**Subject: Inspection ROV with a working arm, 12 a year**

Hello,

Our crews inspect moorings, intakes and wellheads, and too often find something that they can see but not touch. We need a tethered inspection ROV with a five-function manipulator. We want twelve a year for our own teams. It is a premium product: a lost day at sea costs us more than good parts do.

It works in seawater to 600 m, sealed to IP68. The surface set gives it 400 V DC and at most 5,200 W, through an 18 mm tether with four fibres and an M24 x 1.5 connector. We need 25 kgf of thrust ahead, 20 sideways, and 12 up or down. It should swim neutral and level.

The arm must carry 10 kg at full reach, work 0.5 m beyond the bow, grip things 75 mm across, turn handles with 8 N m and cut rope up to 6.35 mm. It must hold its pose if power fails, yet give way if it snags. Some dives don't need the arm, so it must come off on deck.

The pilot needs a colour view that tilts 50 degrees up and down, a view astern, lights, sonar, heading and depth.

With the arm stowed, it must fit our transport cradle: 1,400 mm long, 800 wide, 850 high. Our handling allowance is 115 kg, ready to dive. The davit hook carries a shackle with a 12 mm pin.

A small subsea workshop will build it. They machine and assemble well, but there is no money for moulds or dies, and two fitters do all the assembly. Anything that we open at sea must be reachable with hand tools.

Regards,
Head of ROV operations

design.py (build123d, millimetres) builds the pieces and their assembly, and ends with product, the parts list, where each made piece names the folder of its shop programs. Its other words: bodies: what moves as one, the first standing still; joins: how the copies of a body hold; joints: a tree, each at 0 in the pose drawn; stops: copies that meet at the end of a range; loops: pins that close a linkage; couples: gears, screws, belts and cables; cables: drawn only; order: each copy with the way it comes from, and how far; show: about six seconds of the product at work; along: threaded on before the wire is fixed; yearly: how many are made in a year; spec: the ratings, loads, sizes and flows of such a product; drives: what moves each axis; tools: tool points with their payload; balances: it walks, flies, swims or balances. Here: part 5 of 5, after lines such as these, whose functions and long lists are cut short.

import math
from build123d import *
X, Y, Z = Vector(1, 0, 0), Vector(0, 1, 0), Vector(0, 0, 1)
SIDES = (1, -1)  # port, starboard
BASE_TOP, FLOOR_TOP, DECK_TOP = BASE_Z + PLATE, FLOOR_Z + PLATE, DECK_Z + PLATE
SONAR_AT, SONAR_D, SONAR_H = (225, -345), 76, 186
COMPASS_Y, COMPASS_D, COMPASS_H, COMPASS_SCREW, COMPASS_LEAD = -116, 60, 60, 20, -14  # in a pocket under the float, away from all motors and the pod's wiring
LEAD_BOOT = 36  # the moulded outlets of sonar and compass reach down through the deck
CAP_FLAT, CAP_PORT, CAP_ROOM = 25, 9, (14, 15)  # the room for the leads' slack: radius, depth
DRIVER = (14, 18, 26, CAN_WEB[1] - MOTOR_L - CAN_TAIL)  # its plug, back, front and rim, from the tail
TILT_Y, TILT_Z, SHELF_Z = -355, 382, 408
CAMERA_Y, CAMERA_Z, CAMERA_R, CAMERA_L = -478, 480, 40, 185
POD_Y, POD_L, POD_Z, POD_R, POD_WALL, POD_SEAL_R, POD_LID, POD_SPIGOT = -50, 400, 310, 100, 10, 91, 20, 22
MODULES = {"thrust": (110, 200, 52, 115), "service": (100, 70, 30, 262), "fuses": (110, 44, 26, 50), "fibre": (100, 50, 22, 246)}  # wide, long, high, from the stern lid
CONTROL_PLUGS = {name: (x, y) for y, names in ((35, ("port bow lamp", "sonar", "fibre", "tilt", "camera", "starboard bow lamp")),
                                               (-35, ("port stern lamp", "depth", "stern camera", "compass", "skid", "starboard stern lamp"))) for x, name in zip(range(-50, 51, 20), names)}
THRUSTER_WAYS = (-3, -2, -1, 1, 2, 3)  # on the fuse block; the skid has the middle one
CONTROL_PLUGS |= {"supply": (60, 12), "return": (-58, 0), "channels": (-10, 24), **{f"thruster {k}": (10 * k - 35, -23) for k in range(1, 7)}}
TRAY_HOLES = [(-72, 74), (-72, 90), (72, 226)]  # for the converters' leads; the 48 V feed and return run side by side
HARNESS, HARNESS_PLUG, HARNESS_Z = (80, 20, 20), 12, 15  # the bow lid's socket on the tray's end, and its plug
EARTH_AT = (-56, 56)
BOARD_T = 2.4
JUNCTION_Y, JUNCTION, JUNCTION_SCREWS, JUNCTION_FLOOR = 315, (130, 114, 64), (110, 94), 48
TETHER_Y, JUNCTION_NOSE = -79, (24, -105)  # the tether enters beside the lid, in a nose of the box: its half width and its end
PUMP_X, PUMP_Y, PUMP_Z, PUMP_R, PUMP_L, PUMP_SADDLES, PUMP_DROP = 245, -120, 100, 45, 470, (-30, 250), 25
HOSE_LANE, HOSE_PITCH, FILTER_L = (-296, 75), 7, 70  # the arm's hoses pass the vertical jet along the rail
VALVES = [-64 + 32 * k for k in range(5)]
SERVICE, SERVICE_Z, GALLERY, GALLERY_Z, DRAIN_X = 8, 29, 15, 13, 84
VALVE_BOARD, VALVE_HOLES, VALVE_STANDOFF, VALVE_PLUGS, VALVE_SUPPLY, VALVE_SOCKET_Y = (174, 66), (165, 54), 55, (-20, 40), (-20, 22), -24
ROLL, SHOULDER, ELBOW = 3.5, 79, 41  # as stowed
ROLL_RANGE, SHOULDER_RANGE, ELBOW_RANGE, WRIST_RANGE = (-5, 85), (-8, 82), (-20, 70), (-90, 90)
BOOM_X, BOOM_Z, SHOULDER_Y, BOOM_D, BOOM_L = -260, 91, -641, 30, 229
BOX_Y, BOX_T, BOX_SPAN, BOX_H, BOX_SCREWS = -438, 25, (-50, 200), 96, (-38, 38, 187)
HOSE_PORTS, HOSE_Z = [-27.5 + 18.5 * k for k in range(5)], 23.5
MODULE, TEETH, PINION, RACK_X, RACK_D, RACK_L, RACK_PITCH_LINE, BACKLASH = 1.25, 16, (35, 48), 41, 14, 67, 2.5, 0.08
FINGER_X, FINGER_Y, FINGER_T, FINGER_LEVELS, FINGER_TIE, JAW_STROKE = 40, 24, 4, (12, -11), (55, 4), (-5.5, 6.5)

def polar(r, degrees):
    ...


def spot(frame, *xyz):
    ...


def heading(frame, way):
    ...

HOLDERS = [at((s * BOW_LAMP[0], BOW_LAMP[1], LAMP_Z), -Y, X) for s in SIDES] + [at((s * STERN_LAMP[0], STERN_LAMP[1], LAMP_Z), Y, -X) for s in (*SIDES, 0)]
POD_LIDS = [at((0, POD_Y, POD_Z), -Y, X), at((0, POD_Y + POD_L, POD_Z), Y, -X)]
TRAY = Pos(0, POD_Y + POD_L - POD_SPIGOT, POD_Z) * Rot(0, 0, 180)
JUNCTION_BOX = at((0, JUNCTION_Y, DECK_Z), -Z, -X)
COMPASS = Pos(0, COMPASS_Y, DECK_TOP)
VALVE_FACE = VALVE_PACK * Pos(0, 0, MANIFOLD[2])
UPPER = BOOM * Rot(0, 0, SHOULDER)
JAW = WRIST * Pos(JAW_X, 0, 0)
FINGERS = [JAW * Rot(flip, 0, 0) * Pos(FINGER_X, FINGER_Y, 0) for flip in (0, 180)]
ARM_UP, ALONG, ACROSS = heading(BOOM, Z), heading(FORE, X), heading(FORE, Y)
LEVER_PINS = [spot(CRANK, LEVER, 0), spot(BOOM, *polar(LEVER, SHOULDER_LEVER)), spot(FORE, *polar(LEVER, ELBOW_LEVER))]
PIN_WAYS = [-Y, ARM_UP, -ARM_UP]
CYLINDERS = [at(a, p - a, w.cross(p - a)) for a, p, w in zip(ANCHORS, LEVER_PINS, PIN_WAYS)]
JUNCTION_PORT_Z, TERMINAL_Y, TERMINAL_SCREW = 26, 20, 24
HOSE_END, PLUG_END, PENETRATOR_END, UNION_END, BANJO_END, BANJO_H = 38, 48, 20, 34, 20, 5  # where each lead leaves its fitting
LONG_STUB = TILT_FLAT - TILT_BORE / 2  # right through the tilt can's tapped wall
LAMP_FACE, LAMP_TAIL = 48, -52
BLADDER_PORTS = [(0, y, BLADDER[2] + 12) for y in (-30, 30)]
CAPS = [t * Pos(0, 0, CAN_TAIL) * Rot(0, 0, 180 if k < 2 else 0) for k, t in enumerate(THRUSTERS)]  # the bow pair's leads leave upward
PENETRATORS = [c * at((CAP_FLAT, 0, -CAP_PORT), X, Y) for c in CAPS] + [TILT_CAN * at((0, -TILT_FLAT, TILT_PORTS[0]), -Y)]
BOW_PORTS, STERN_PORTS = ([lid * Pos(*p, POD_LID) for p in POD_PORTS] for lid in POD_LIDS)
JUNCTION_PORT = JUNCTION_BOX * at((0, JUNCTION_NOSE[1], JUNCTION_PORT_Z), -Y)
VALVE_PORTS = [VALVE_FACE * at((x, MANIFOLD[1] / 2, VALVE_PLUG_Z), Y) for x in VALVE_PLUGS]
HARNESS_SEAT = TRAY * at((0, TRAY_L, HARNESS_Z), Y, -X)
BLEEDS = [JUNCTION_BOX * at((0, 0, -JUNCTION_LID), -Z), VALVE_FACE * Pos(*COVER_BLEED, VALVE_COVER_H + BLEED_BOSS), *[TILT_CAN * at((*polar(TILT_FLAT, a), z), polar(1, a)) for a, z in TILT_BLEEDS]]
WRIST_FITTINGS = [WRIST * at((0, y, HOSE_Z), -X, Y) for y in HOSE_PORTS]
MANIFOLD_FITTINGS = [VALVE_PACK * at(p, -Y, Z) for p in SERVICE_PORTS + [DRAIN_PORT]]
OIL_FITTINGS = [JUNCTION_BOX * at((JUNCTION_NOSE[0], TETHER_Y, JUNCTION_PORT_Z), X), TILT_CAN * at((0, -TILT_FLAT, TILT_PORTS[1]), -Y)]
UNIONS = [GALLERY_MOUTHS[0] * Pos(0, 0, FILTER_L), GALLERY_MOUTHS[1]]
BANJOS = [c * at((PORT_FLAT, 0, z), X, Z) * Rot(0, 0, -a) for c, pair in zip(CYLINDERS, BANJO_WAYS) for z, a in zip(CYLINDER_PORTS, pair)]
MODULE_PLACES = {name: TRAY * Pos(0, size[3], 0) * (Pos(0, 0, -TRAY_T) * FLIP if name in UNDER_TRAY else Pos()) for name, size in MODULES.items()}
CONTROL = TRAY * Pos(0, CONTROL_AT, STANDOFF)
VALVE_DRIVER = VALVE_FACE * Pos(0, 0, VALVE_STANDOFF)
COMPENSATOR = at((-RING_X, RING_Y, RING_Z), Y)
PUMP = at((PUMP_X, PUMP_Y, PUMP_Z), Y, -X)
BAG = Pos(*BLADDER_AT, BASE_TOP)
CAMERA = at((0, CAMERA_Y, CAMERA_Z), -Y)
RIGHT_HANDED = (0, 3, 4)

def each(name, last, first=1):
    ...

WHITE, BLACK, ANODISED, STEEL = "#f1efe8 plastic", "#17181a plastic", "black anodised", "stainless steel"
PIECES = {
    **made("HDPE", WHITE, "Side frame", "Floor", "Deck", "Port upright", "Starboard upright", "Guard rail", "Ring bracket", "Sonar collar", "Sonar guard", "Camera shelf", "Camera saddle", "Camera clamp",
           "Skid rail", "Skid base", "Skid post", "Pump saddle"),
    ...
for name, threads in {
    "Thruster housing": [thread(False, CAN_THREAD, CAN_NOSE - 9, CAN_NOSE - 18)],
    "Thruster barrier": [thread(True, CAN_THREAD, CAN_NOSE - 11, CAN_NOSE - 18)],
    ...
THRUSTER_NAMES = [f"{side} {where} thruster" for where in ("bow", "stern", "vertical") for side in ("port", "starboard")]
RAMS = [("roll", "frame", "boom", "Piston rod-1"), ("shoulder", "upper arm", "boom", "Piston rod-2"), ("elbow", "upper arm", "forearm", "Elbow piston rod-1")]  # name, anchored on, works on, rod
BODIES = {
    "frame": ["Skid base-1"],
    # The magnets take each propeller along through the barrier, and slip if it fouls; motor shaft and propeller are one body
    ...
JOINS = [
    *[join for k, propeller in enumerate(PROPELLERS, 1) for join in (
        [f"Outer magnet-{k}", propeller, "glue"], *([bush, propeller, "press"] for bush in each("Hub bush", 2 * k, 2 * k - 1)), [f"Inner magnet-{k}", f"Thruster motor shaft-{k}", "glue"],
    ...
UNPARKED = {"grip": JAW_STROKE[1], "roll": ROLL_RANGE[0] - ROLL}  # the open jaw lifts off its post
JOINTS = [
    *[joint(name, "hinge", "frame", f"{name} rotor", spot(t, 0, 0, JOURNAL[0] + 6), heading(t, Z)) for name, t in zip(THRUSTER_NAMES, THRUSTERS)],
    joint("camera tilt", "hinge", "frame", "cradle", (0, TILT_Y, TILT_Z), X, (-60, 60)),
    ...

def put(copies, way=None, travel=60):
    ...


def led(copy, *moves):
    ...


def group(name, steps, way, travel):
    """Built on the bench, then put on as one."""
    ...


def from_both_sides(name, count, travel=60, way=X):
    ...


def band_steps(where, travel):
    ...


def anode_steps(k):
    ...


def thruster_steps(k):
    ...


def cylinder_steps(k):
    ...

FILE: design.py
POD_STEPS = [
    put("Pod lid-2"), put(each("Pod O-ring", 4, 3), -Y), put([*each("Bulkhead connector", 9, 7), *each("Power connector", 6, 5), "Skid connector-1", "Hybrid connector-1", "Depth sensor-1", *each("Vent plug", 2)], Y),
    put("Earth lug-1", -Y), put("Earth screw-1", -Y),
    *group("electronics", [
        put("Tray-1"), put(each("Grommet", 3), Z), put(["Thrust converter-1", "Service converter-1"], -Z), put(each("Module screw", 4), -Z, 80),
        put(each("Short standoff", 4), Z), put("Control board-1", Z), put(each("Board screw", 4), Z),
        put("Harness connector-1", -Y), put(each("Harness screw", 2), -Y), put(["Fuse block-1", "Fibre multiplexer-1"], Z), put(each("Module screw", 8, 5), Z)], -Y, 60),
    put(each("Tray screw", 2), -Y, 20), put("Heat shoe-1", -Z), put(each("Shoe bolt", 2), -Y, 200), put(each("Shoe screw", 4), -Z),
    put("Tray ring-1", -Y), put(each("Tray screw", 4, 3), Y, 20), put("Pod tube-1", -Y, 420),
    # The bow lid's plug goes into its socket at the tube's mouth before the lid is pushed home.
    *group("bow lid", [put("Pod lid-1"), put(each("Pod O-ring", 2), Y), put([*each("Bulkhead connector", 6), *each("Power connector", 4)], -Y), put("Earth lug-2", Y), put("Earth screw-2", Y)], -Y, 60),
    *from_both_sides("Toothed washer", 12, 90, -Y), *from_both_sides("Pod screw", 12, 90, -Y), *from_both_sides("Anode", 2, 60, -Y), *from_both_sides("Anode screw", 2, 70, -Y),
]
TILT_STEPS = [
    put("Tilt plate-1"), put("Tilt O-ring-1", -X), put(["Tilt motor-1", "Tilt motor shaft-1"], -X), put("Tilt shaft seal-1", X), put("Parallel key-1", -Y), put(each("Bonded washer", 4), X), put(each("Tilt flange screw", 4), X),
    *group("tilt can", [put("Tilt can-1"), put(["Tilt penetrator-1", "Oil nipple-2"], -Z)], -X, 150),
    *[put(f"Bleed screw-{k}", heading(BLEEDS[k - 1], Z)) for k in (3, 4)],
]
CRADLE_STEPS = [
    put("Camera shelf-1"), put(each("Shelf lug", 2), -Z), put(each("Lug screw", 4), Z), *from_both_sides("Trunnion", 2, 50, -X), *from_both_sides("Trunnion screw", 4, 30, -X),
    put(each("Camera saddle", 2), Z), put(["Colour camera-1", "Camera window-1"], Z), put(each("Camera clamp", 2), Z), put(each("Clamp washer", 4), Z), put(each("Clamp screw", 4), Z, 140), put(each("Clamp nut", 4), -Z),
    *group("port upright", [put("Port upright-1"), put("Tilt bush-1", -X), put(["Lower barrel nut-1", *each("Upper barrel nut", 2)], X)], X, 60),
    *group("starboard upright", [put("Starboard upright-1"), put("Tilt bush-2", X), put(["Lower barrel nut-2", *each("Upper barrel nut", 4, 3)], X),
                                 *group("tilt actuator", TILT_STEPS, -X, 60), put(each("Tilt can screw", 3), X)], -X, 60),
]
DECK_STEPS = [
    put("Deck-1"), put(each("Deck nut", 4), -Z), put([*each("Sonar post", 4), "Sonar-1", "Beacon-1", "Beacon head-1", "Heading sensor-1"], Z), put(each("Instrument screw", 9), -Z), put("Spare screw-1", Z), put("Spare nut-1", -Z),
    *[step for k in (5, 6) for step in group(f"thruster {k}", thruster_steps(k), -Z, 60)], put(each("Duct screw", 6), Z), put(each("Duct nut", 6), -Z),
    put([*each("Bow hanger", 2), *each("Thruster hanger", 2)], -Z, 120), put(each("Hanger screw", 16), Z),
    *[step for k in range(1, 5) for step in group(f"thruster {k}", thruster_steps(k), -Z, 220)], put(each("Hanger cap", 4), -Z, 130), put(each("Hanger cap screw", 8), -Z, 130), put(each("Key screw", 4), -Z, 130),
    *group("junction box", [put("Junction box-1"), put("Tether connector-1", Z), put("Hybrid connector-2", -Y), put("Oil nipple-1", -X), put("Terminal block-1", Z), put(each("Terminal screw", 2), Z)], -Z, 360),
    put(each("Lamp holder", 5), -Z, 120), put(each("Deck screw", 9), Z),
    *[put([f"Lamp-{k}", f"Lamp window-{k}", f"Lamp emitter-{k}"], heading(HOLDERS[k - 1], Z), 130) for k in range(1, 5)], put("Stern camera-1", Y), put(each("Holder set screw", 5), -Z, 20),
]
VEHICLE_STEPS = [
    put("Floor-1"), put(each("Floor barrel nut", 10), Z), put(each("Guard rail", 2), Z), put(each("Lower barrel nut", 6, 3), X, 30), put(each("Ring bracket", 2), Z), put(each("Lower barrel nut", 10, 7), -Y, 30),
    put(each("Floor screw", 10, 3), -Z), put("Compensator-1", Y, 120), put("Ring set screw-1", Z, 20), put("Trim weight-1", Z), put(each("Trim screw", 2), Z), put(each("Pod saddle", 2), Z),
    *group("pod", POD_STEPS, Z, 150), *band_steps("Pod", 170), put(each("Band pad", 4), Z, 170), put(each("Pod band screw", 4), Z, 260), put(each("Floor nut", 6), -Z),
    put(each("Tie rod", 4), Z, 240), put(each("Tie washer", 4), -Z), put(each("Lower tie screw", 4), -Z), put(each("Cross bar", 2), Z), put(each("Upper tie screw", 4), Z),
    *group("camera unit", CRADLE_STEPS, Z, 330), put(each("Floor screw", 2), -Z),
    *group("deck", DECK_STEPS, Z, 300), put(each("Upright screw", 4), Z), put("Lift cheek-1", Z), put("Lift cheek-2", Z, 170), put(each("Lift screw", 4), Z, 200),
    put(each("Deck barrel nut", 10), Z), *from_both_sides("Side frame", 2), *from_both_sides("Side screw", 20),
    put("Float-1", Z, 220), put(each("Wide washer", 4), Z), put([*each("Fore deck bolt", 2), *each("Aft deck bolt", 2)], Z, 180),
    put("Sonar collar-1", Z, 110), put("Sonar set screw-1", X, 70), put("Sonar guard-1", Z), put(each("Guard screw", 4), Z),
    *group("junction lid", [put("Junction lid-1"), put("Junction O-ring-1", -Z)], Z, 200), put(each("Junction washer", 6), Z, 200), put(each("Junction screw", 6), Z, 200), put("Bleed screw-1", Z, 200),
]
FOREARM_STEPS = [
    put("Wrist block-1"), put(each("Hose fitting", 5), -ALONG), put(each("Oilway plug", 5), ARM_UP), put("Oilway plug-6", -ACROSS), put("Oilway plug-7", ACROSS),
    put("Wrist lid-1", ARM_UP), put(each("Wrist lid screw", 4), ARM_UP), *anode_steps(9),
    # A filler plug closes the pinion's window while the rack's leading ring passes it; this fitting tool is left out
    *group("rack", [put("Rack piston-1"), *from_both_sides("Rack O-ring", 2, 20, ACROSS)], ACROSS, 110),
    *[step for k, s in enumerate(SIDES, 1) for step in group(f"rack end {k}", [put(f"Rack plug-{k}"), put(f"Rack plug O-ring-{k}", ACROSS * -s, 20)], ACROSS * s, 30)],
    *group("grip piston", [put("Grip piston-1"), put("Grip piston O-ring-1", -ALONG), put("Push rod-1", ALONG)], ALONG, 60),
    *group("spindle", [put("Wrist spindle-1"), put("Spindle O-ring-1", -ALONG), put("Push rod O-ring-1", -ALONG), put("Push rod wiper-1", ALONG), put("Pinion shim-1", ALONG, 100), put("Pinion thrust washer-1", ALONG, 100)], ALONG, 140),
    *group("nose", [put("Wrist nose-1"), put("Nose O-ring-1", -ALONG), put("Nose seal O-ring-1", ALONG), put("Nose bush-1", ALONG), put("Pinion bush-1", -ALONG)], ALONG, 120), put(each("Nose screw", 4), ALONG, 110),
    put("Claw base-1", ALONG), *from_both_sides("Dog screw", 2, 30, ARM_UP), put("Crosshead-1", ALONG),
    *[step for k, f in enumerate(FINGERS, 1) for step in group(f"finger {k}", [
        put(f"Finger-{2 * k}"), put([f"Finger hub-{k}", f"Finger tie-{k}"], heading(f, Z)), put(f"Finger-{2 * k - 1}", heading(f, Z))], heading(f, Y), 80)],
    put("Crosshead pin-1", ARM_UP), put("Cutter blade-1", -ARM_UP), put("Cutter pin-1", -ARM_UP),
    put("Claw plate-2", -ARM_UP), put(each("Claw pin", 4), ARM_UP), put(each("Claw screw", 12, 7), -ARM_UP), put("Claw plate-1", ARM_UP), put(each("Claw screw", 6), ARM_UP),
    *group("elbow fork", [put("Forearm-1"), put("Pivot bush-3", ARM_UP), put("Pivot bush-4", -ARM_UP)], -ALONG, 60), put(each("Forearm screw", 2), -ALONG, 45),
    *group("elbow cylinder", cylinder_steps(3), -heading(CYLINDERS[2], Z), 60), put("Lever pin-3", ARM_UP),
]
ARM_STEPS = [
    put("Cheek-2"), put(each("Arm pin", 4), ARM_UP), put("Cheek brace-2", -ARM_UP), put(each("Cheek washer", 8, 5), -ARM_UP), put(each("Cheek screw", 8, 5), -ARM_UP), put(each("Anchor spacer", 6, 5), ARM_UP, 80),
    *group("boom", [put("Boom head-1"), *anode_steps(8), put("Boom-1", Y), put("Cross pin-1", ARM_UP), *from_both_sides("Pivot bush", 2, 30, ARM_UP),
                    *group("shoulder cylinder", cylinder_steps(2), -heading(CYLINDERS[1], Z), 60), put("Lever pin-2", ARM_UP)], ARM_UP, 90),
    *group("forearm", FOREARM_STEPS, ARM_UP, 90),
    put(each("Anchor spacer", 4, 3), ARM_UP), put("Cheek-1", ARM_UP), put("Cheek brace-1", ARM_UP), put(each("Cheek washer", 4), ARM_UP), put(each("Cheek screw", 4), ARM_UP),
    *group("fore shoulder plate", [put("Shoulder plate-2"), put("Boom bush-2", Y)], Y, 130), put("Roll crank-1", Y, 100), put("Cross pin-2", -ARM_UP),
    *group("roll cylinder", cylinder_steps(1), Z, 90), put("Lever pin-1", Y, 80), put(each("Anchor spacer", 2), Z), put("Anchor pin-1", Y, 120),
    *group("aft shoulder plate", [put("Shoulder plate-1"), put("Boom bush-1", -Y)], Y, 60), *from_both_sides("Anchor washer", 2, 10, Y), *from_both_sides("Anchor screw", 2, 20, Y),
]
VALVE_STEPS = [
    put("Manifold-1"), put(each("Manifold banjo", 11), -Y), put("Supply union-2", X), put("Oil filter-1", X), put("Supply union-1", X), *anode_steps(7), put(each("Long standoff", 4), Z),
    put([*each("Cylinder relief block", 3), "Wrist relief block-1", "Grip relief block-1"], Z), put(each("Solenoid valve", 5), Z), put(each("Valve screw", 10), Z, 80), put("Valve board-1", Z), put(each("Board screw", 8, 5), Z),
    # The cover is wired on the bench; its lead's loop lets it be plugged to the board before the cover goes down.
    *group("valve cover", [put("Valve cover-1"), put(["Skid connector-2", "Power connector-7"], Y), put("Bleed screw-2", Z), put("Cover O-ring-1", -Z)], Z, 80), put(each("Cover washer", 4), Z, 90), put(each("Cover screw", 4), Z, 110),
]
ORDER = [
    put("Skid base-1"), put(each("Base barrel nut", 10), Z), put("Arm bearer-1", -Z), put(each("Bearer screw", 2), Z),
    put(each("Skid post", 3), Z), put(each("Post barrel nut", 6), X, 30), put(each("Post screw", 3), -Z),
    *group("valve pack", VALVE_STEPS, Z, 140), put(each("Manifold screw", 2), -Z), put(each("Pump saddle", 2), Z, 140), put("Power unit-1", Z, 140), *band_steps("Pump", 110),
    put(each("Band pad", 8, 5), Z, 110), put(each("Pump band screw", 4), Z, 170), put("Bladder-1", Z, 140), put(each("Hem screw", 4), Z, 170),
    *group("arm", ARM_STEPS, Z, 160), put(each("Box washer", 6), Z), put(each("Box bolt", 6), Z, 170), put("Parking post-1", Z, 140), put("Parking washer-1", Z), put("Parking screw-1", Z, 170), put(each("Base nut", 13), -Z),
    put("Box stud-1", Z, 200), put("Stud nut-1", -Z), put("Stud nut-2", Z, 80), put("Stud spacer-1", Z, 80),
    put(["Bow float-1", "Centre float-1", "Side float-1"], Z, 140), put(each("Wide washer", 10, 5), Z), put(each("Block bolt", 6), Z, 170), put(each("Block nut", 6), -Z),
    *[step for k, s in enumerate(SIDES) for step in group(f"runner {k + 1}", [
        put(f"Skid rail-{k + 1}"), put(each("Skid bracket", 6 * k + 3, 6 * k + 1), X * s), put(each("Skid bracket", 6 * k + 6, 6 * k + 4), X * -s),
        put(each("Bracket bolt", 6 * k + 6, 6 * k + 1), X * -s), put(each("Bracket nut", 6 * k + 6, 6 * k + 1), X * s)], X * s, 60)],
    *from_both_sides("Rail screw", 10),
    *group("vehicle", VEHICLE_STEPS, Z, 60), put("Stud nut-3", Z, 20), put("Post screw-6", Z), put("Post screw-4", Z, 520), led("Post screw-5", Z * 90, X * 200), *from_both_sides("Joining bolt", 6), *from_both_sides("Joining nut", 6, 12, -X),
]


def cable(d, *runs, finish="black rubber"):
    """runs: corners on the frame, or (body, corners). Each corner is rounded as widely as its legs allow; a run's last corner flexes."""
    runs = [run if isinstance(run, tuple) else ("frame", run) for run in runs]
    bodies, points = zip(*[(body, Vector(p)) for body, run in runs for p in run])
    legs = [b - a for a, b in zip(points, points[1:])]
    room = [leg.length / (1 if k in (0, len(legs) - 1) else 2) for k, leg in enumerate(legs)]
    ways = [leg.normalized() for leg in legs]
    stops = [[bodies[0], points[0], ways[0]]]
    for k in range(1, len(legs)):
        reach = min(room[k - 1], room[k])
        stops += [[bodies[k], points[k] - ways[k - 1] * reach, ways[k - 1]], [bodies[k + 1], points[k] + ways[k] * reach, ways[k]]]
    stops.append([bodies[-1], points[-1], ways[-1]])
    return {"d": d, "finish": finish, "through": stops[:1] + [b for a, b in zip(stops, stops[1:]) if (b[1] - a[1]).length > 0.2]}


def tail(frame, end, straight):
    """A lead's end on its fitting, and its first corner."""
    return [spot(frame, 0, 0, end), spot(frame, 0, 0, end + straight)]


def into(port, straight=42):
    return tail(port, PLUG_END, straight)[::-1]


def within(frame, *points):
    return [spot(frame, *p) for p in points]


def pod_lead(source, port, lane, d=3, finish=BLACK):
    """Up from a plug or fuse, along the pod and down behind the stern lid to its port."""
    before, corner, end = (spot(port, 0, 0, z) for z in (-POD_LID - 42, -POD_LID - 11, -10))
    if corner.Z > POD_Z + 45:
        return cable(d, [source, (source.X, source.Y, corner.Z), before, end], finish=finish)
    return cable(d, [source, (source.X, source.Y, POD_Z + 43), *[(corner.X * lane, y, POD_Z + 43) for y in (before.Y, corner.Y)], corner, end], finish=finish)


def bow_leads(leads):
    """Each (source, port, d, finish) runs to the harness socket, and from the plug in a loop round the pod's axis to its port, so that the lid can stand 100 off."""
    runs = []
    for k, (source, port, d, finish) in enumerate(sorted(leads, key=lambda lead: lead[0].X)):
        x, face = 4 * (k - (len(leads) - 1) / 2), HARNESS[2] + HARNESS_PLUG
        entry, end = spot(HARNESS_SEAT, x, HARNESS[1] / 2, 14), spot(POD_LIDS[0].inverse() * port, 0, 0, -10)
        angle = math.degrees(math.atan2(end.Y, end.X))
        loop = [(*polar(52, angle - 70 * turns), -12 - 5 * turns) for turns in (2, 1)]
        runs += [cable(d, [source, *[(p.X, p.Y, POD_Z + 48) for p in (source, entry)], entry], finish=finish),
                 cable(d, within(HARNESS_SEAT, (x, 0, face), (x, 0, face + 13)), within(POD_LIDS[0], *loop, (end.X, end.Y, -9), end), finish=finish)]
    return runs


def thruster_cores(way, port):
    """Feed and return of 2.5 mm2 from the fuse block, and the bus pair from its own plug on the board."""
    return [(fuse(way, -2), port * Pos(-2, 0), 3, RED), (fuse(way, 2), port * Pos(2, 0), 3, BLACK), (plug(f"thruster {THRUSTER_WAYS.index(way) + 1}" if way else "skid"), port * Pos(0, 3), 2, "grey plastic")]


def cap_core(cap, k, finish):
    """One of feed, bus pair and return, from the penetrator in a slack turn to the driver's plug."""
    z = 2.6 * k - CAP_PORT
    stops = [((CAP_FLAT - 9, 0, z), -X), ((0, -8, z), -X), ((-10, 1, z + 2), Y), ((0, 10.5, z + 6), X), ((10.5, 1, z + 11), -Y), ((-3 * k, -8, DRIVER[0]), Z)]
    return {"d": 2.5, "finish": finish, "through": [["frame", spot(cap, *p), heading(cap, way)] for p, way in stops]}


def junction_cores(x, d, finish):
    """From the tether's connector and from the pod lead's, through the drilling to the terminal block."""
    starts = ([(x, TETHER_Y, 14), (x, TETHER_Y, JUNCTION_PORT_Z + 3.5)], [(x, JUNCTION_NOSE[1] + 10, JUNCTION_PORT_Z - 2)])
    return [cable(d, within(JUNCTION_BOX, *start, (x, -32, start[-1][2]), *[(spread * x, y, JUNCTION_FLOOR - 8) for y in (-4, TERMINAL_Y - 8)]), finish=finish) for start, spread in zip(starts, (5, 2))]


def plug(name):
    return spot(CONTROL, *CONTROL_PLUGS[name], BOARD_T)


def fuse(way, beside):
    return spot(MODULE_PLACES["fuses"], 12 * way + beside, 0, MODULES["fuses"][2])


def bridge(start, end, high=36):
    return cable(3, [start, (start.X, start.Y, POD_Z + high), (end.X, end.Y, POD_Z + high), end])


def arm_hose(body, start, lane, place, upper_row, port):
    """Between the cheeks, round the shoulder in one loop with the others, under the boom and aft to its valve."""
    out, w, z = 6.5 * place, HOSE_Z if upper_row else -HOSE_Z, BASE_TOP + (14 if upper_row else 6)
    loop = within(UPPER, *([(lane, -76 - out, w / 2)] if lane else []), (55, -92 - out, w / 6), (-46 - out, -42 - out, w / 6 - 12))
    aft = to_valve(port)
    return cable(6, (body, start), ("upper arm", loop), [(BOOM_X - 50 - out, BOX_Y - 140, z + 12), (BOOM_X - out, BOX_Y - 78, z), (BOOM_X - out, BOX_Y + 130, z), (aft[0].X, -120, z + 7 * place + 20), *aft])


def to_valve(port):
    """From its lane along the rail, round the vertical jet and down into its banjo."""
    end, corner = banjo_tail(port, 36, MANIFOLD_FITTINGS)
    return [Vector(HOSE_LANE[0] + HOSE_PITCH * port, HOSE_LANE[1], corner.Z), corner, end]


def banjo_tail(k, straight, banjos=BANJOS):
    return within(banjos[k], (BANJO_END, 0, BANJO_H), (BANJO_END + straight, 0, BANJO_H))


OIL_LINE, CLEAR_HOSE, RED, EARTH_WIRE, FIBRE = "#b5654a plastic", "#9aa0a3 plastic", "#c0281e plastic", "#9acd32 plastic", "#e8c800 plastic"
EARTH_TAG = (EARTH_AT[0], EARTH_AT[1] - 5.5)
CABLES = [
    *[lead for k, s in enumerate(SIDES) for lead in (
        cable(8, [*tail(PENETRATORS[k], PENETRATOR_END, 32), (s * 76, -212, 442), (s * 76, -262, 205), (s * 21, -205, 205), *into(BOW_PORTS[6 - k])]),
        cable(8, [*tail(PENETRATORS[2 + k], PENETRATOR_END, 40), (s * 295, 240, 198), (s * 295, 380, 228), (s * 140, 460, 240), *into(STERN_PORTS[4 + 3 * k])]),
        cable(8, [*tail(PENETRATORS[4 + k], PENETRATOR_END, 165), *into(BOW_PORTS[7 - 3 * k])]),
        cable(6, [*tail(HOLDERS[k], LAMP_TAIL, -110), (s * 255, -265, 290), (s * 150, -195, 280), *into(BOW_PORTS[3 * k], 70)]),
        cable(6, [*tail(HOLDERS[2 + k], LAMP_TAIL, -25), (s * 85, 355, 398), (s * 70, 455, 390), *into(STERN_PORTS[2 - k], 37)]))],
    cable(6, [(*SONAR_AT, DECK_TOP - LEAD_BOOT), (*SONAR_AT, 460), (160, -270, 460), (50, -185, 460), *into(BOW_PORTS[1], 60)]),
    cable(6, [*tail(COMPASS * Pos(0, COMPASS_LEAD), -LEAD_BOOT, -40), (0, -170, 400), *into(BOW_PORTS[9], 52)]),
    cable(6, ("cradle", [*tail(CAMERA, -CAMERA_L - 20, -28), (-20, -245, 392), (-40, -325, 392), (-45, TILT_Y - 25, 392)]), [(-50, -330, 230), (-45, -215, 250), *into(BOW_PORTS[2], 80)]),
    cable(6, [*tail(PENETRATORS[6], PENETRATOR_END, 105), (-177, -252, 200), (-30, -252, 200), *into(BOW_PORTS[8], 90)]),
    cable(6, [*tail(HOLDERS[4], -24, -26), (40, 382, 420), (36, 470, 400), (0, 470, 375), *into(STERN_PORTS[9], 52)]),
    cable(10, [*tail(JUNCTION_PORT, PLUG_END, 48), (88, 114, 405), (100, 300, 365), (138, 370, 335), (138, 460, 331), *into(STERN_PORTS[3])]),
    cable(10, [*into(STERN_PORTS[0], 58)[::-1], (-95, 476, 245), (-70, 375, 240), (-70, 375, 145), *into(VALVE_PORTS[0], 57)]),
    cable(10, [*into(VALVE_PORTS[1], 38)[::-1], (-76, 356, 128), (-76, 150, 150), (212, 150, 155), (212, -75, 155), (165, -120, 135), (165, -190, 110), *tail(PUMP, -30, -40)[::-1]]),

    *[cap_core(c, k, finish) for c in CAPS for k, finish in ((-1, RED), (0, "grey plastic"), (1, BLACK))],
    *[cable(7, within(c, (0, 0, DRIVER[2]), (0, 0, DRIVER[3]))) for c in CAPS],
    cable(3, tail(PENETRATORS[6], -LONG_STUB, -8)),
    *[core for x, d, finish in ((2, 5, "black rubber"), (-3, 2, FIBRE)) for core in junction_cores(x, d, finish)],
    pod_lead(spot(MODULE_PLACES["fibre"], -25, -15, MODULES["fibre"][2]), STERN_PORTS[3] * Pos(4, 0), 0.9, 2, FIBRE),
    cable(5, [*tail(STERN_PORTS[3], -10, -21), *within(TRAY, (-30, -11, -30), (-30, 15, -30))]),
    cable(3, [*tail(STERN_PORTS[3], -10, -21), *within(POD_LIDS[1], (-34, 50, -11), (-34, 50, -40), *[(*EARTH_TAG, z) for z in (-40, -POD_SPIGOT - 1)])], finish=EARTH_WIRE),
    cable(3, within(POD_LIDS[1], *[(*EARTH_TAG, z) for z in (-POD_SPIGOT - 1, -200)]), within(HARNESS_SEAT, (37, 32, -40), (37, 32, 14), (37, HARNESS[1] / 2, 14)), finish=EARTH_WIRE),
    cable(3, tail(HARNESS_SEAT * Pos(36, 0), HARNESS[2] + HARNESS_PLUG, 12), within(POD_LIDS[0], (20, -66, -32), (-66, -30, -36), *[(*EARTH_TAG, z) for z in (-40, -POD_SPIGOT - 1)]), finish=EARTH_WIRE),
    cable(3, within(TRAY, (0, 215, -20), (0, 227, -20))),
    *[cable(8, within(TRAY, (-55, hole[1], -25), (*hole, -25), (*hole, 45), (x, 64, 45), (x, 64, 26))) for hole, x in zip(TRAY_HOLES, (-32, -18))],
    cable(3, [*within(TRAY, (50, 245, -20), (72, 245, -20), (*TRAY_HOLES[2], -20), (*TRAY_HOLES[2], 36)), plug("supply") + Z * 26, plug("supply")]),
    *[pod_lead(source, pin, 0.5, d, finish) for way, k in ((-3, 4), (0, 0), (3, 7)) for source, pin, d, finish in thruster_cores(way, STERN_PORTS[k])],
    *[pod_lead(plug(name), STERN_PORTS[k], 0.8) for name, k in {"starboard stern lamp": 1, "port stern lamp": 2, "depth": 5, "stern camera": 9}.items()],
    *bow_leads([core for way, k in ((-2, 7), (-1, 6), (1, 5), (2, 4)) for core in thruster_cores(way, BOW_PORTS[k])] +
               [(plug(name), BOW_PORTS[k], 3, BLACK) for name, k in {"port bow lamp": 0, "sonar": 1, "camera": 2, "starboard bow lamp": 3, "tilt": 8, "compass": 9}.items()]),
    *[bridge(plug(name), spot(MODULE_PLACES["fibre"], x, 0, MODULES["fibre"][2])) for name, x in (("fibre", 0), ("channels", 15))],
    bridge(plug("return"), fuse(-4, 2)),
    cable(3, tail(VALVE_PORTS[0], -10, -60), within(VALVE_DRIVER, (-70, -15, 16), (-70, VALVE_SUPPLY[1], 19), (*VALVE_SUPPLY, 19), (*VALVE_SUPPLY, BOARD_T))),
    cable(6, tail(VALVE_PORTS[0], -10, -22), tail(VALVE_PORTS[1], -10, -22)[::-1]),
    *[cable(2, within(VALVE_FACE, (x, -36, 37), (x, -43, 37), (x, -43, 75), (x, VALVE_SOCKET_Y, 75), (x, VALVE_SOCKET_Y, VALVE_STANDOFF + BOARD_T))) for x in VALVES],

    cable(6, [*tail(OIL_FITTINGS[1], HOSE_END, 70), (-225, -250, 225), *tail(COMPENSATOR, -85, -60)[::-1]], finish=OIL_LINE),
    cable(6, [*tail(OIL_FITTINGS[0], HOSE_END, 27), (-150, 265, 290), *tail(COMPENSATOR, 85, 45)[::-1]], finish=OIL_LINE),
    cable(12, [*tail(UNIONS[0], UNION_END, 90), (160, 240, 105), (160, 420, 120), *tail(PUMP * Pos(0, 20), PUMP_L + 25, 45)[::-1]]),
    cable(12, [*tail(UNIONS[1], UNION_END, 90), *within(BAG * Pos(*BLADDER_PORTS[0]), (0, -105, 0), (0, -25, 0))], finish=CLEAR_HOSE),
    cable(12, [*within(BAG * Pos(*BLADDER_PORTS[1]), (0, 25, 0), (0, 68, 0)), *tail(PUMP * Pos(0, -20), PUMP_L + 25, 70)[::-1]], finish=CLEAR_HOSE),
    *[cable(6, ("roll barrel", banjo_tail(k, straight)), [*corners, (x, -352, z), (-170, -352, z), (to_valve(8 + k)[0].X, -352, z), *to_valve(8 + k)])
      for k, straight, corners, x, z in ((0, 62, [], -38, 80), (1, 48, [(-28, BOX_Y - 19, 92)], -28, 92))],
    arm_hose("shoulder barrel", banjo_tail(2, 28), None, -1.5, False, 3),
    arm_hose("shoulder barrel", banjo_tail(3, 33), 126, -0.5, False, 2),
    arm_hose("elbow barrel", [*banjo_tail(4, 60), spot(UPPER, 139, -8, -HOSE_Z)], 140, 0.5, False, 1),
    arm_hose("elbow barrel", [*banjo_tail(5, 16), spot(UPPER, 151, 20, -HOSE_Z - 0.5)], 152, 1.5, False, 0),
    *[arm_hose("forearm", [*tail(f, HOSE_END, straight), spot(UPPER, lane, -8, HOSE_Z)], lane, 2 - k, True, port) for k, (f, straight, lane, port) in enumerate(zip(WRIST_FITTINGS, (54, 47, 68, 61, 55), (187, 181, 153, 146, 139), (4, 6, 7, 10, 5)))],
]

SPIN = {name: 1440 if k in RIGHT_HANDED else -1440 for k, name in enumerate(THRUSTER_NAMES)}

product = {
    "name": "Underwater inspection ROV with five-function hydraulic manipulator",
    "yearly": 12,
    "pieces": PIECES,
    "bodies": BODIES,
    "joins": JOINS,
    "joints": JOINTS,
    "loops": [*[{"between": [f"{name} rod", lever], "at": pin, "axis": way} for (name, _, lever, _), pin, way in zip(RAMS, LEVER_PINS, PIN_WAYS)],
              *[{"type": "slot", "between": [f"finger {k}", "grip rod"], "at": spot(JAW, FINGER_X, 0), "axis": ARM_UP, "along": ACROSS} for k in (1, 2)]],
    "couples": [{"follows": "rack", "drive": "wrist", "ratio": math.pi * MODULE * TEETH / 360, "between": ["Rack piston-1", "Wrist spindle-1"]}],
    "stops": [{"joint": name, "at": end - drawn, "between": [mover, stop]} for name, span, drawn, mover, stops in (
        ("roll", ROLL_RANGE, ROLL, "Piston-1", ("Cylinder gland-1", "Cylinder barrel-1")),
        ("shoulder", SHOULDER_RANGE, SHOULDER, "Piston-2", ("Cylinder gland-2", "Cylinder barrel-2")),
        ("elbow", ELBOW_RANGE, ELBOW, "Piston-3", ("Cylinder gland-3", "Cylinder barrel-3")),
        ("wrist", WRIST_RANGE, 0, "Rack piston-1", ("Rack plug-2", "Rack plug-1")),
        ("grip", JAW_STROKE, 0, "Grip piston-1", ("Wrist block-1", "Wrist spindle-1"))) for end, stop in zip(span, stops)],
    "drives": [
        # The motors' own speed; in water a propeller takes the rated torque at about 2200 rpm, and gives 11 kgf.
        *[{"joint": name, "by": [f"Thruster motor-{k}", f"Thruster motor shaft-{k}"], "rated": 1.2, "peak": 2, "speed": 18000} for k, name in enumerate(THRUSTER_NAMES, 1)],
        {"joint": "camera tilt", "by": ["Tilt motor-1", "Tilt motor shaft-1"], "rated": 10, "peak": 13, "speed": 22},
        *[{"joint": f"{name} stroke", "by": [f"Cylinder barrel-{k}", f"Piston-{k}"], "rated": 3300, "peak": 3900, "speed": 16, "brake": True} for k, (name, *_) in enumerate(RAMS, 1)],
        {"joint": "rack", "by": ["Wrist block-1", "Rack piston-1"], "rated": 1000, "peak": 1070, "speed": 10, "brake": True},
        {"joint": "grip", "by": ["Wrist block-1", "Grip piston-1"], "rated": 1380, "peak": 1600, "speed": 10, "brake": True},
    ],
    "tools": [{"on": "Claw base-1", "at": spot(JAW, FINGER_X + FINGER_TIE[0], 0), "payload_kg": 10}],
    "balances": True,  # it swims; on deck it stands on its skid rails
    # 400 V DC, 13 A at peak: from the surface case by the tether connector, the terminal block and a 10 mm hybrid lead to both converters in the pod.
    #   The 16 A fuse and the insulation monitor are in the surface case. The earth core runs to both lids' earth screws; toothed washers and bare threads bond the tube.
    #   The latching stop button on the pilot's console drops the tether contactor; without telemetry the boards stop the thrusters and shut the valves.
    # Fibre: tether connector, splice, hybrid connectors and lead, multiplexer. It carries both videos and three serial channels: the vehicle's RS-485 bus, the sonar, the camera's zoom.
    # 48 V, 100 A (95 at peak): thrust converter, 16 mm2 to the fuse block (15 A a way), cores of 2.5 mm2 to the lids, an 8 mm lead of 1.5 mm2 to each thruster's driver
    #   (8 A, 14 at peak; Hall encoder in the motor), and the 10 mm skid lead on to the power unit (11 A). Each of these leads also holds the bus pair, from a plug of its own on the control board.
    #   One wire bonds the fuse block's return bar to the board's ground: it carries no load, and keeps each driver within 1 V of the bus's reference.
    # 24 V, 12 A: service converter, control board, and from its keyed plugs, each behind its own fuse, 6 mm leads to four lamps (0.8 A each, switched), the tilt motor (0.6 A;
    #   its driver reports the potentiometer on the bus), both cameras, the sonar and the compass (on the bus); in the skid lead to the valve board, which switches ten solenoids (0.33 A each).
    # 5 V, 0.5 A: from the control board to the depth sensor, which answers by I2C in steps of 1.5 cm.
    # Oil, 80 bar: power unit, filter, manifold, two 6 mm hoses a function and a drain from the wrist; back through the bladder. Checks hold the arm, port reliefs let it give way; the pilot works it by sight.
    # Outside the housings each lead holds all its cores, feed and return, and is drawn as one cable; the tether and the cable ties are left out
    "cables": CABLES,
    "order": ORDER,
    "show": [
        {"move": {"grip": JAW_STROKE[1], "camera tilt": -25}, "seconds": 0.5},
        {"move": {"roll": UNPARKED["roll"]}, "seconds": 0.5},
        {"move": {"shoulder": -70, "elbow": -35, "camera tilt": 40, **SPIN}, "seconds": 2},
        {"light": True, "seconds": 0.3},
        {"move": {"roll": 12, "wrist": 90}, "seconds": 1},
        {"move": {"grip": JAW_STROKE[0]}, "seconds": 0.6},
        {"move": {"roll": UNPARKED["roll"], "wrist": -60, "elbow": 20, "shoulder": -45, "camera tilt": 20}, "seconds": 1.6},
    ],
    # It is then within 1 % of neutral, and level within 2 degrees with the arm stowed.
    # The 10 kg is the arm's rating: carried at full reach it tips the swimming vehicle on its nose, so heavy finds are held close and raised by the tether.
    "spec": {"grams": 115000, "depth_m": 600, "volts": 400, "watts": 5200, "ip": 68, "size": [710, None, None],
             "loads": [{"in": copy, "bar": 100} for copy in (*each("Cylinder barrel", 3), "Wrist block-1", "Manifold-1")] + [{"in": "Junction box-1", "bar": 0.7}],
             "flows": [{"of": "hydraulic oil", "bar": 80, "in": spot(UNIONS[0], 0, 0, UNION_END - 2), "out": spot(VALVE_FACE, VALVES[0], GALLERY, -2), "bore": 3}]},
}
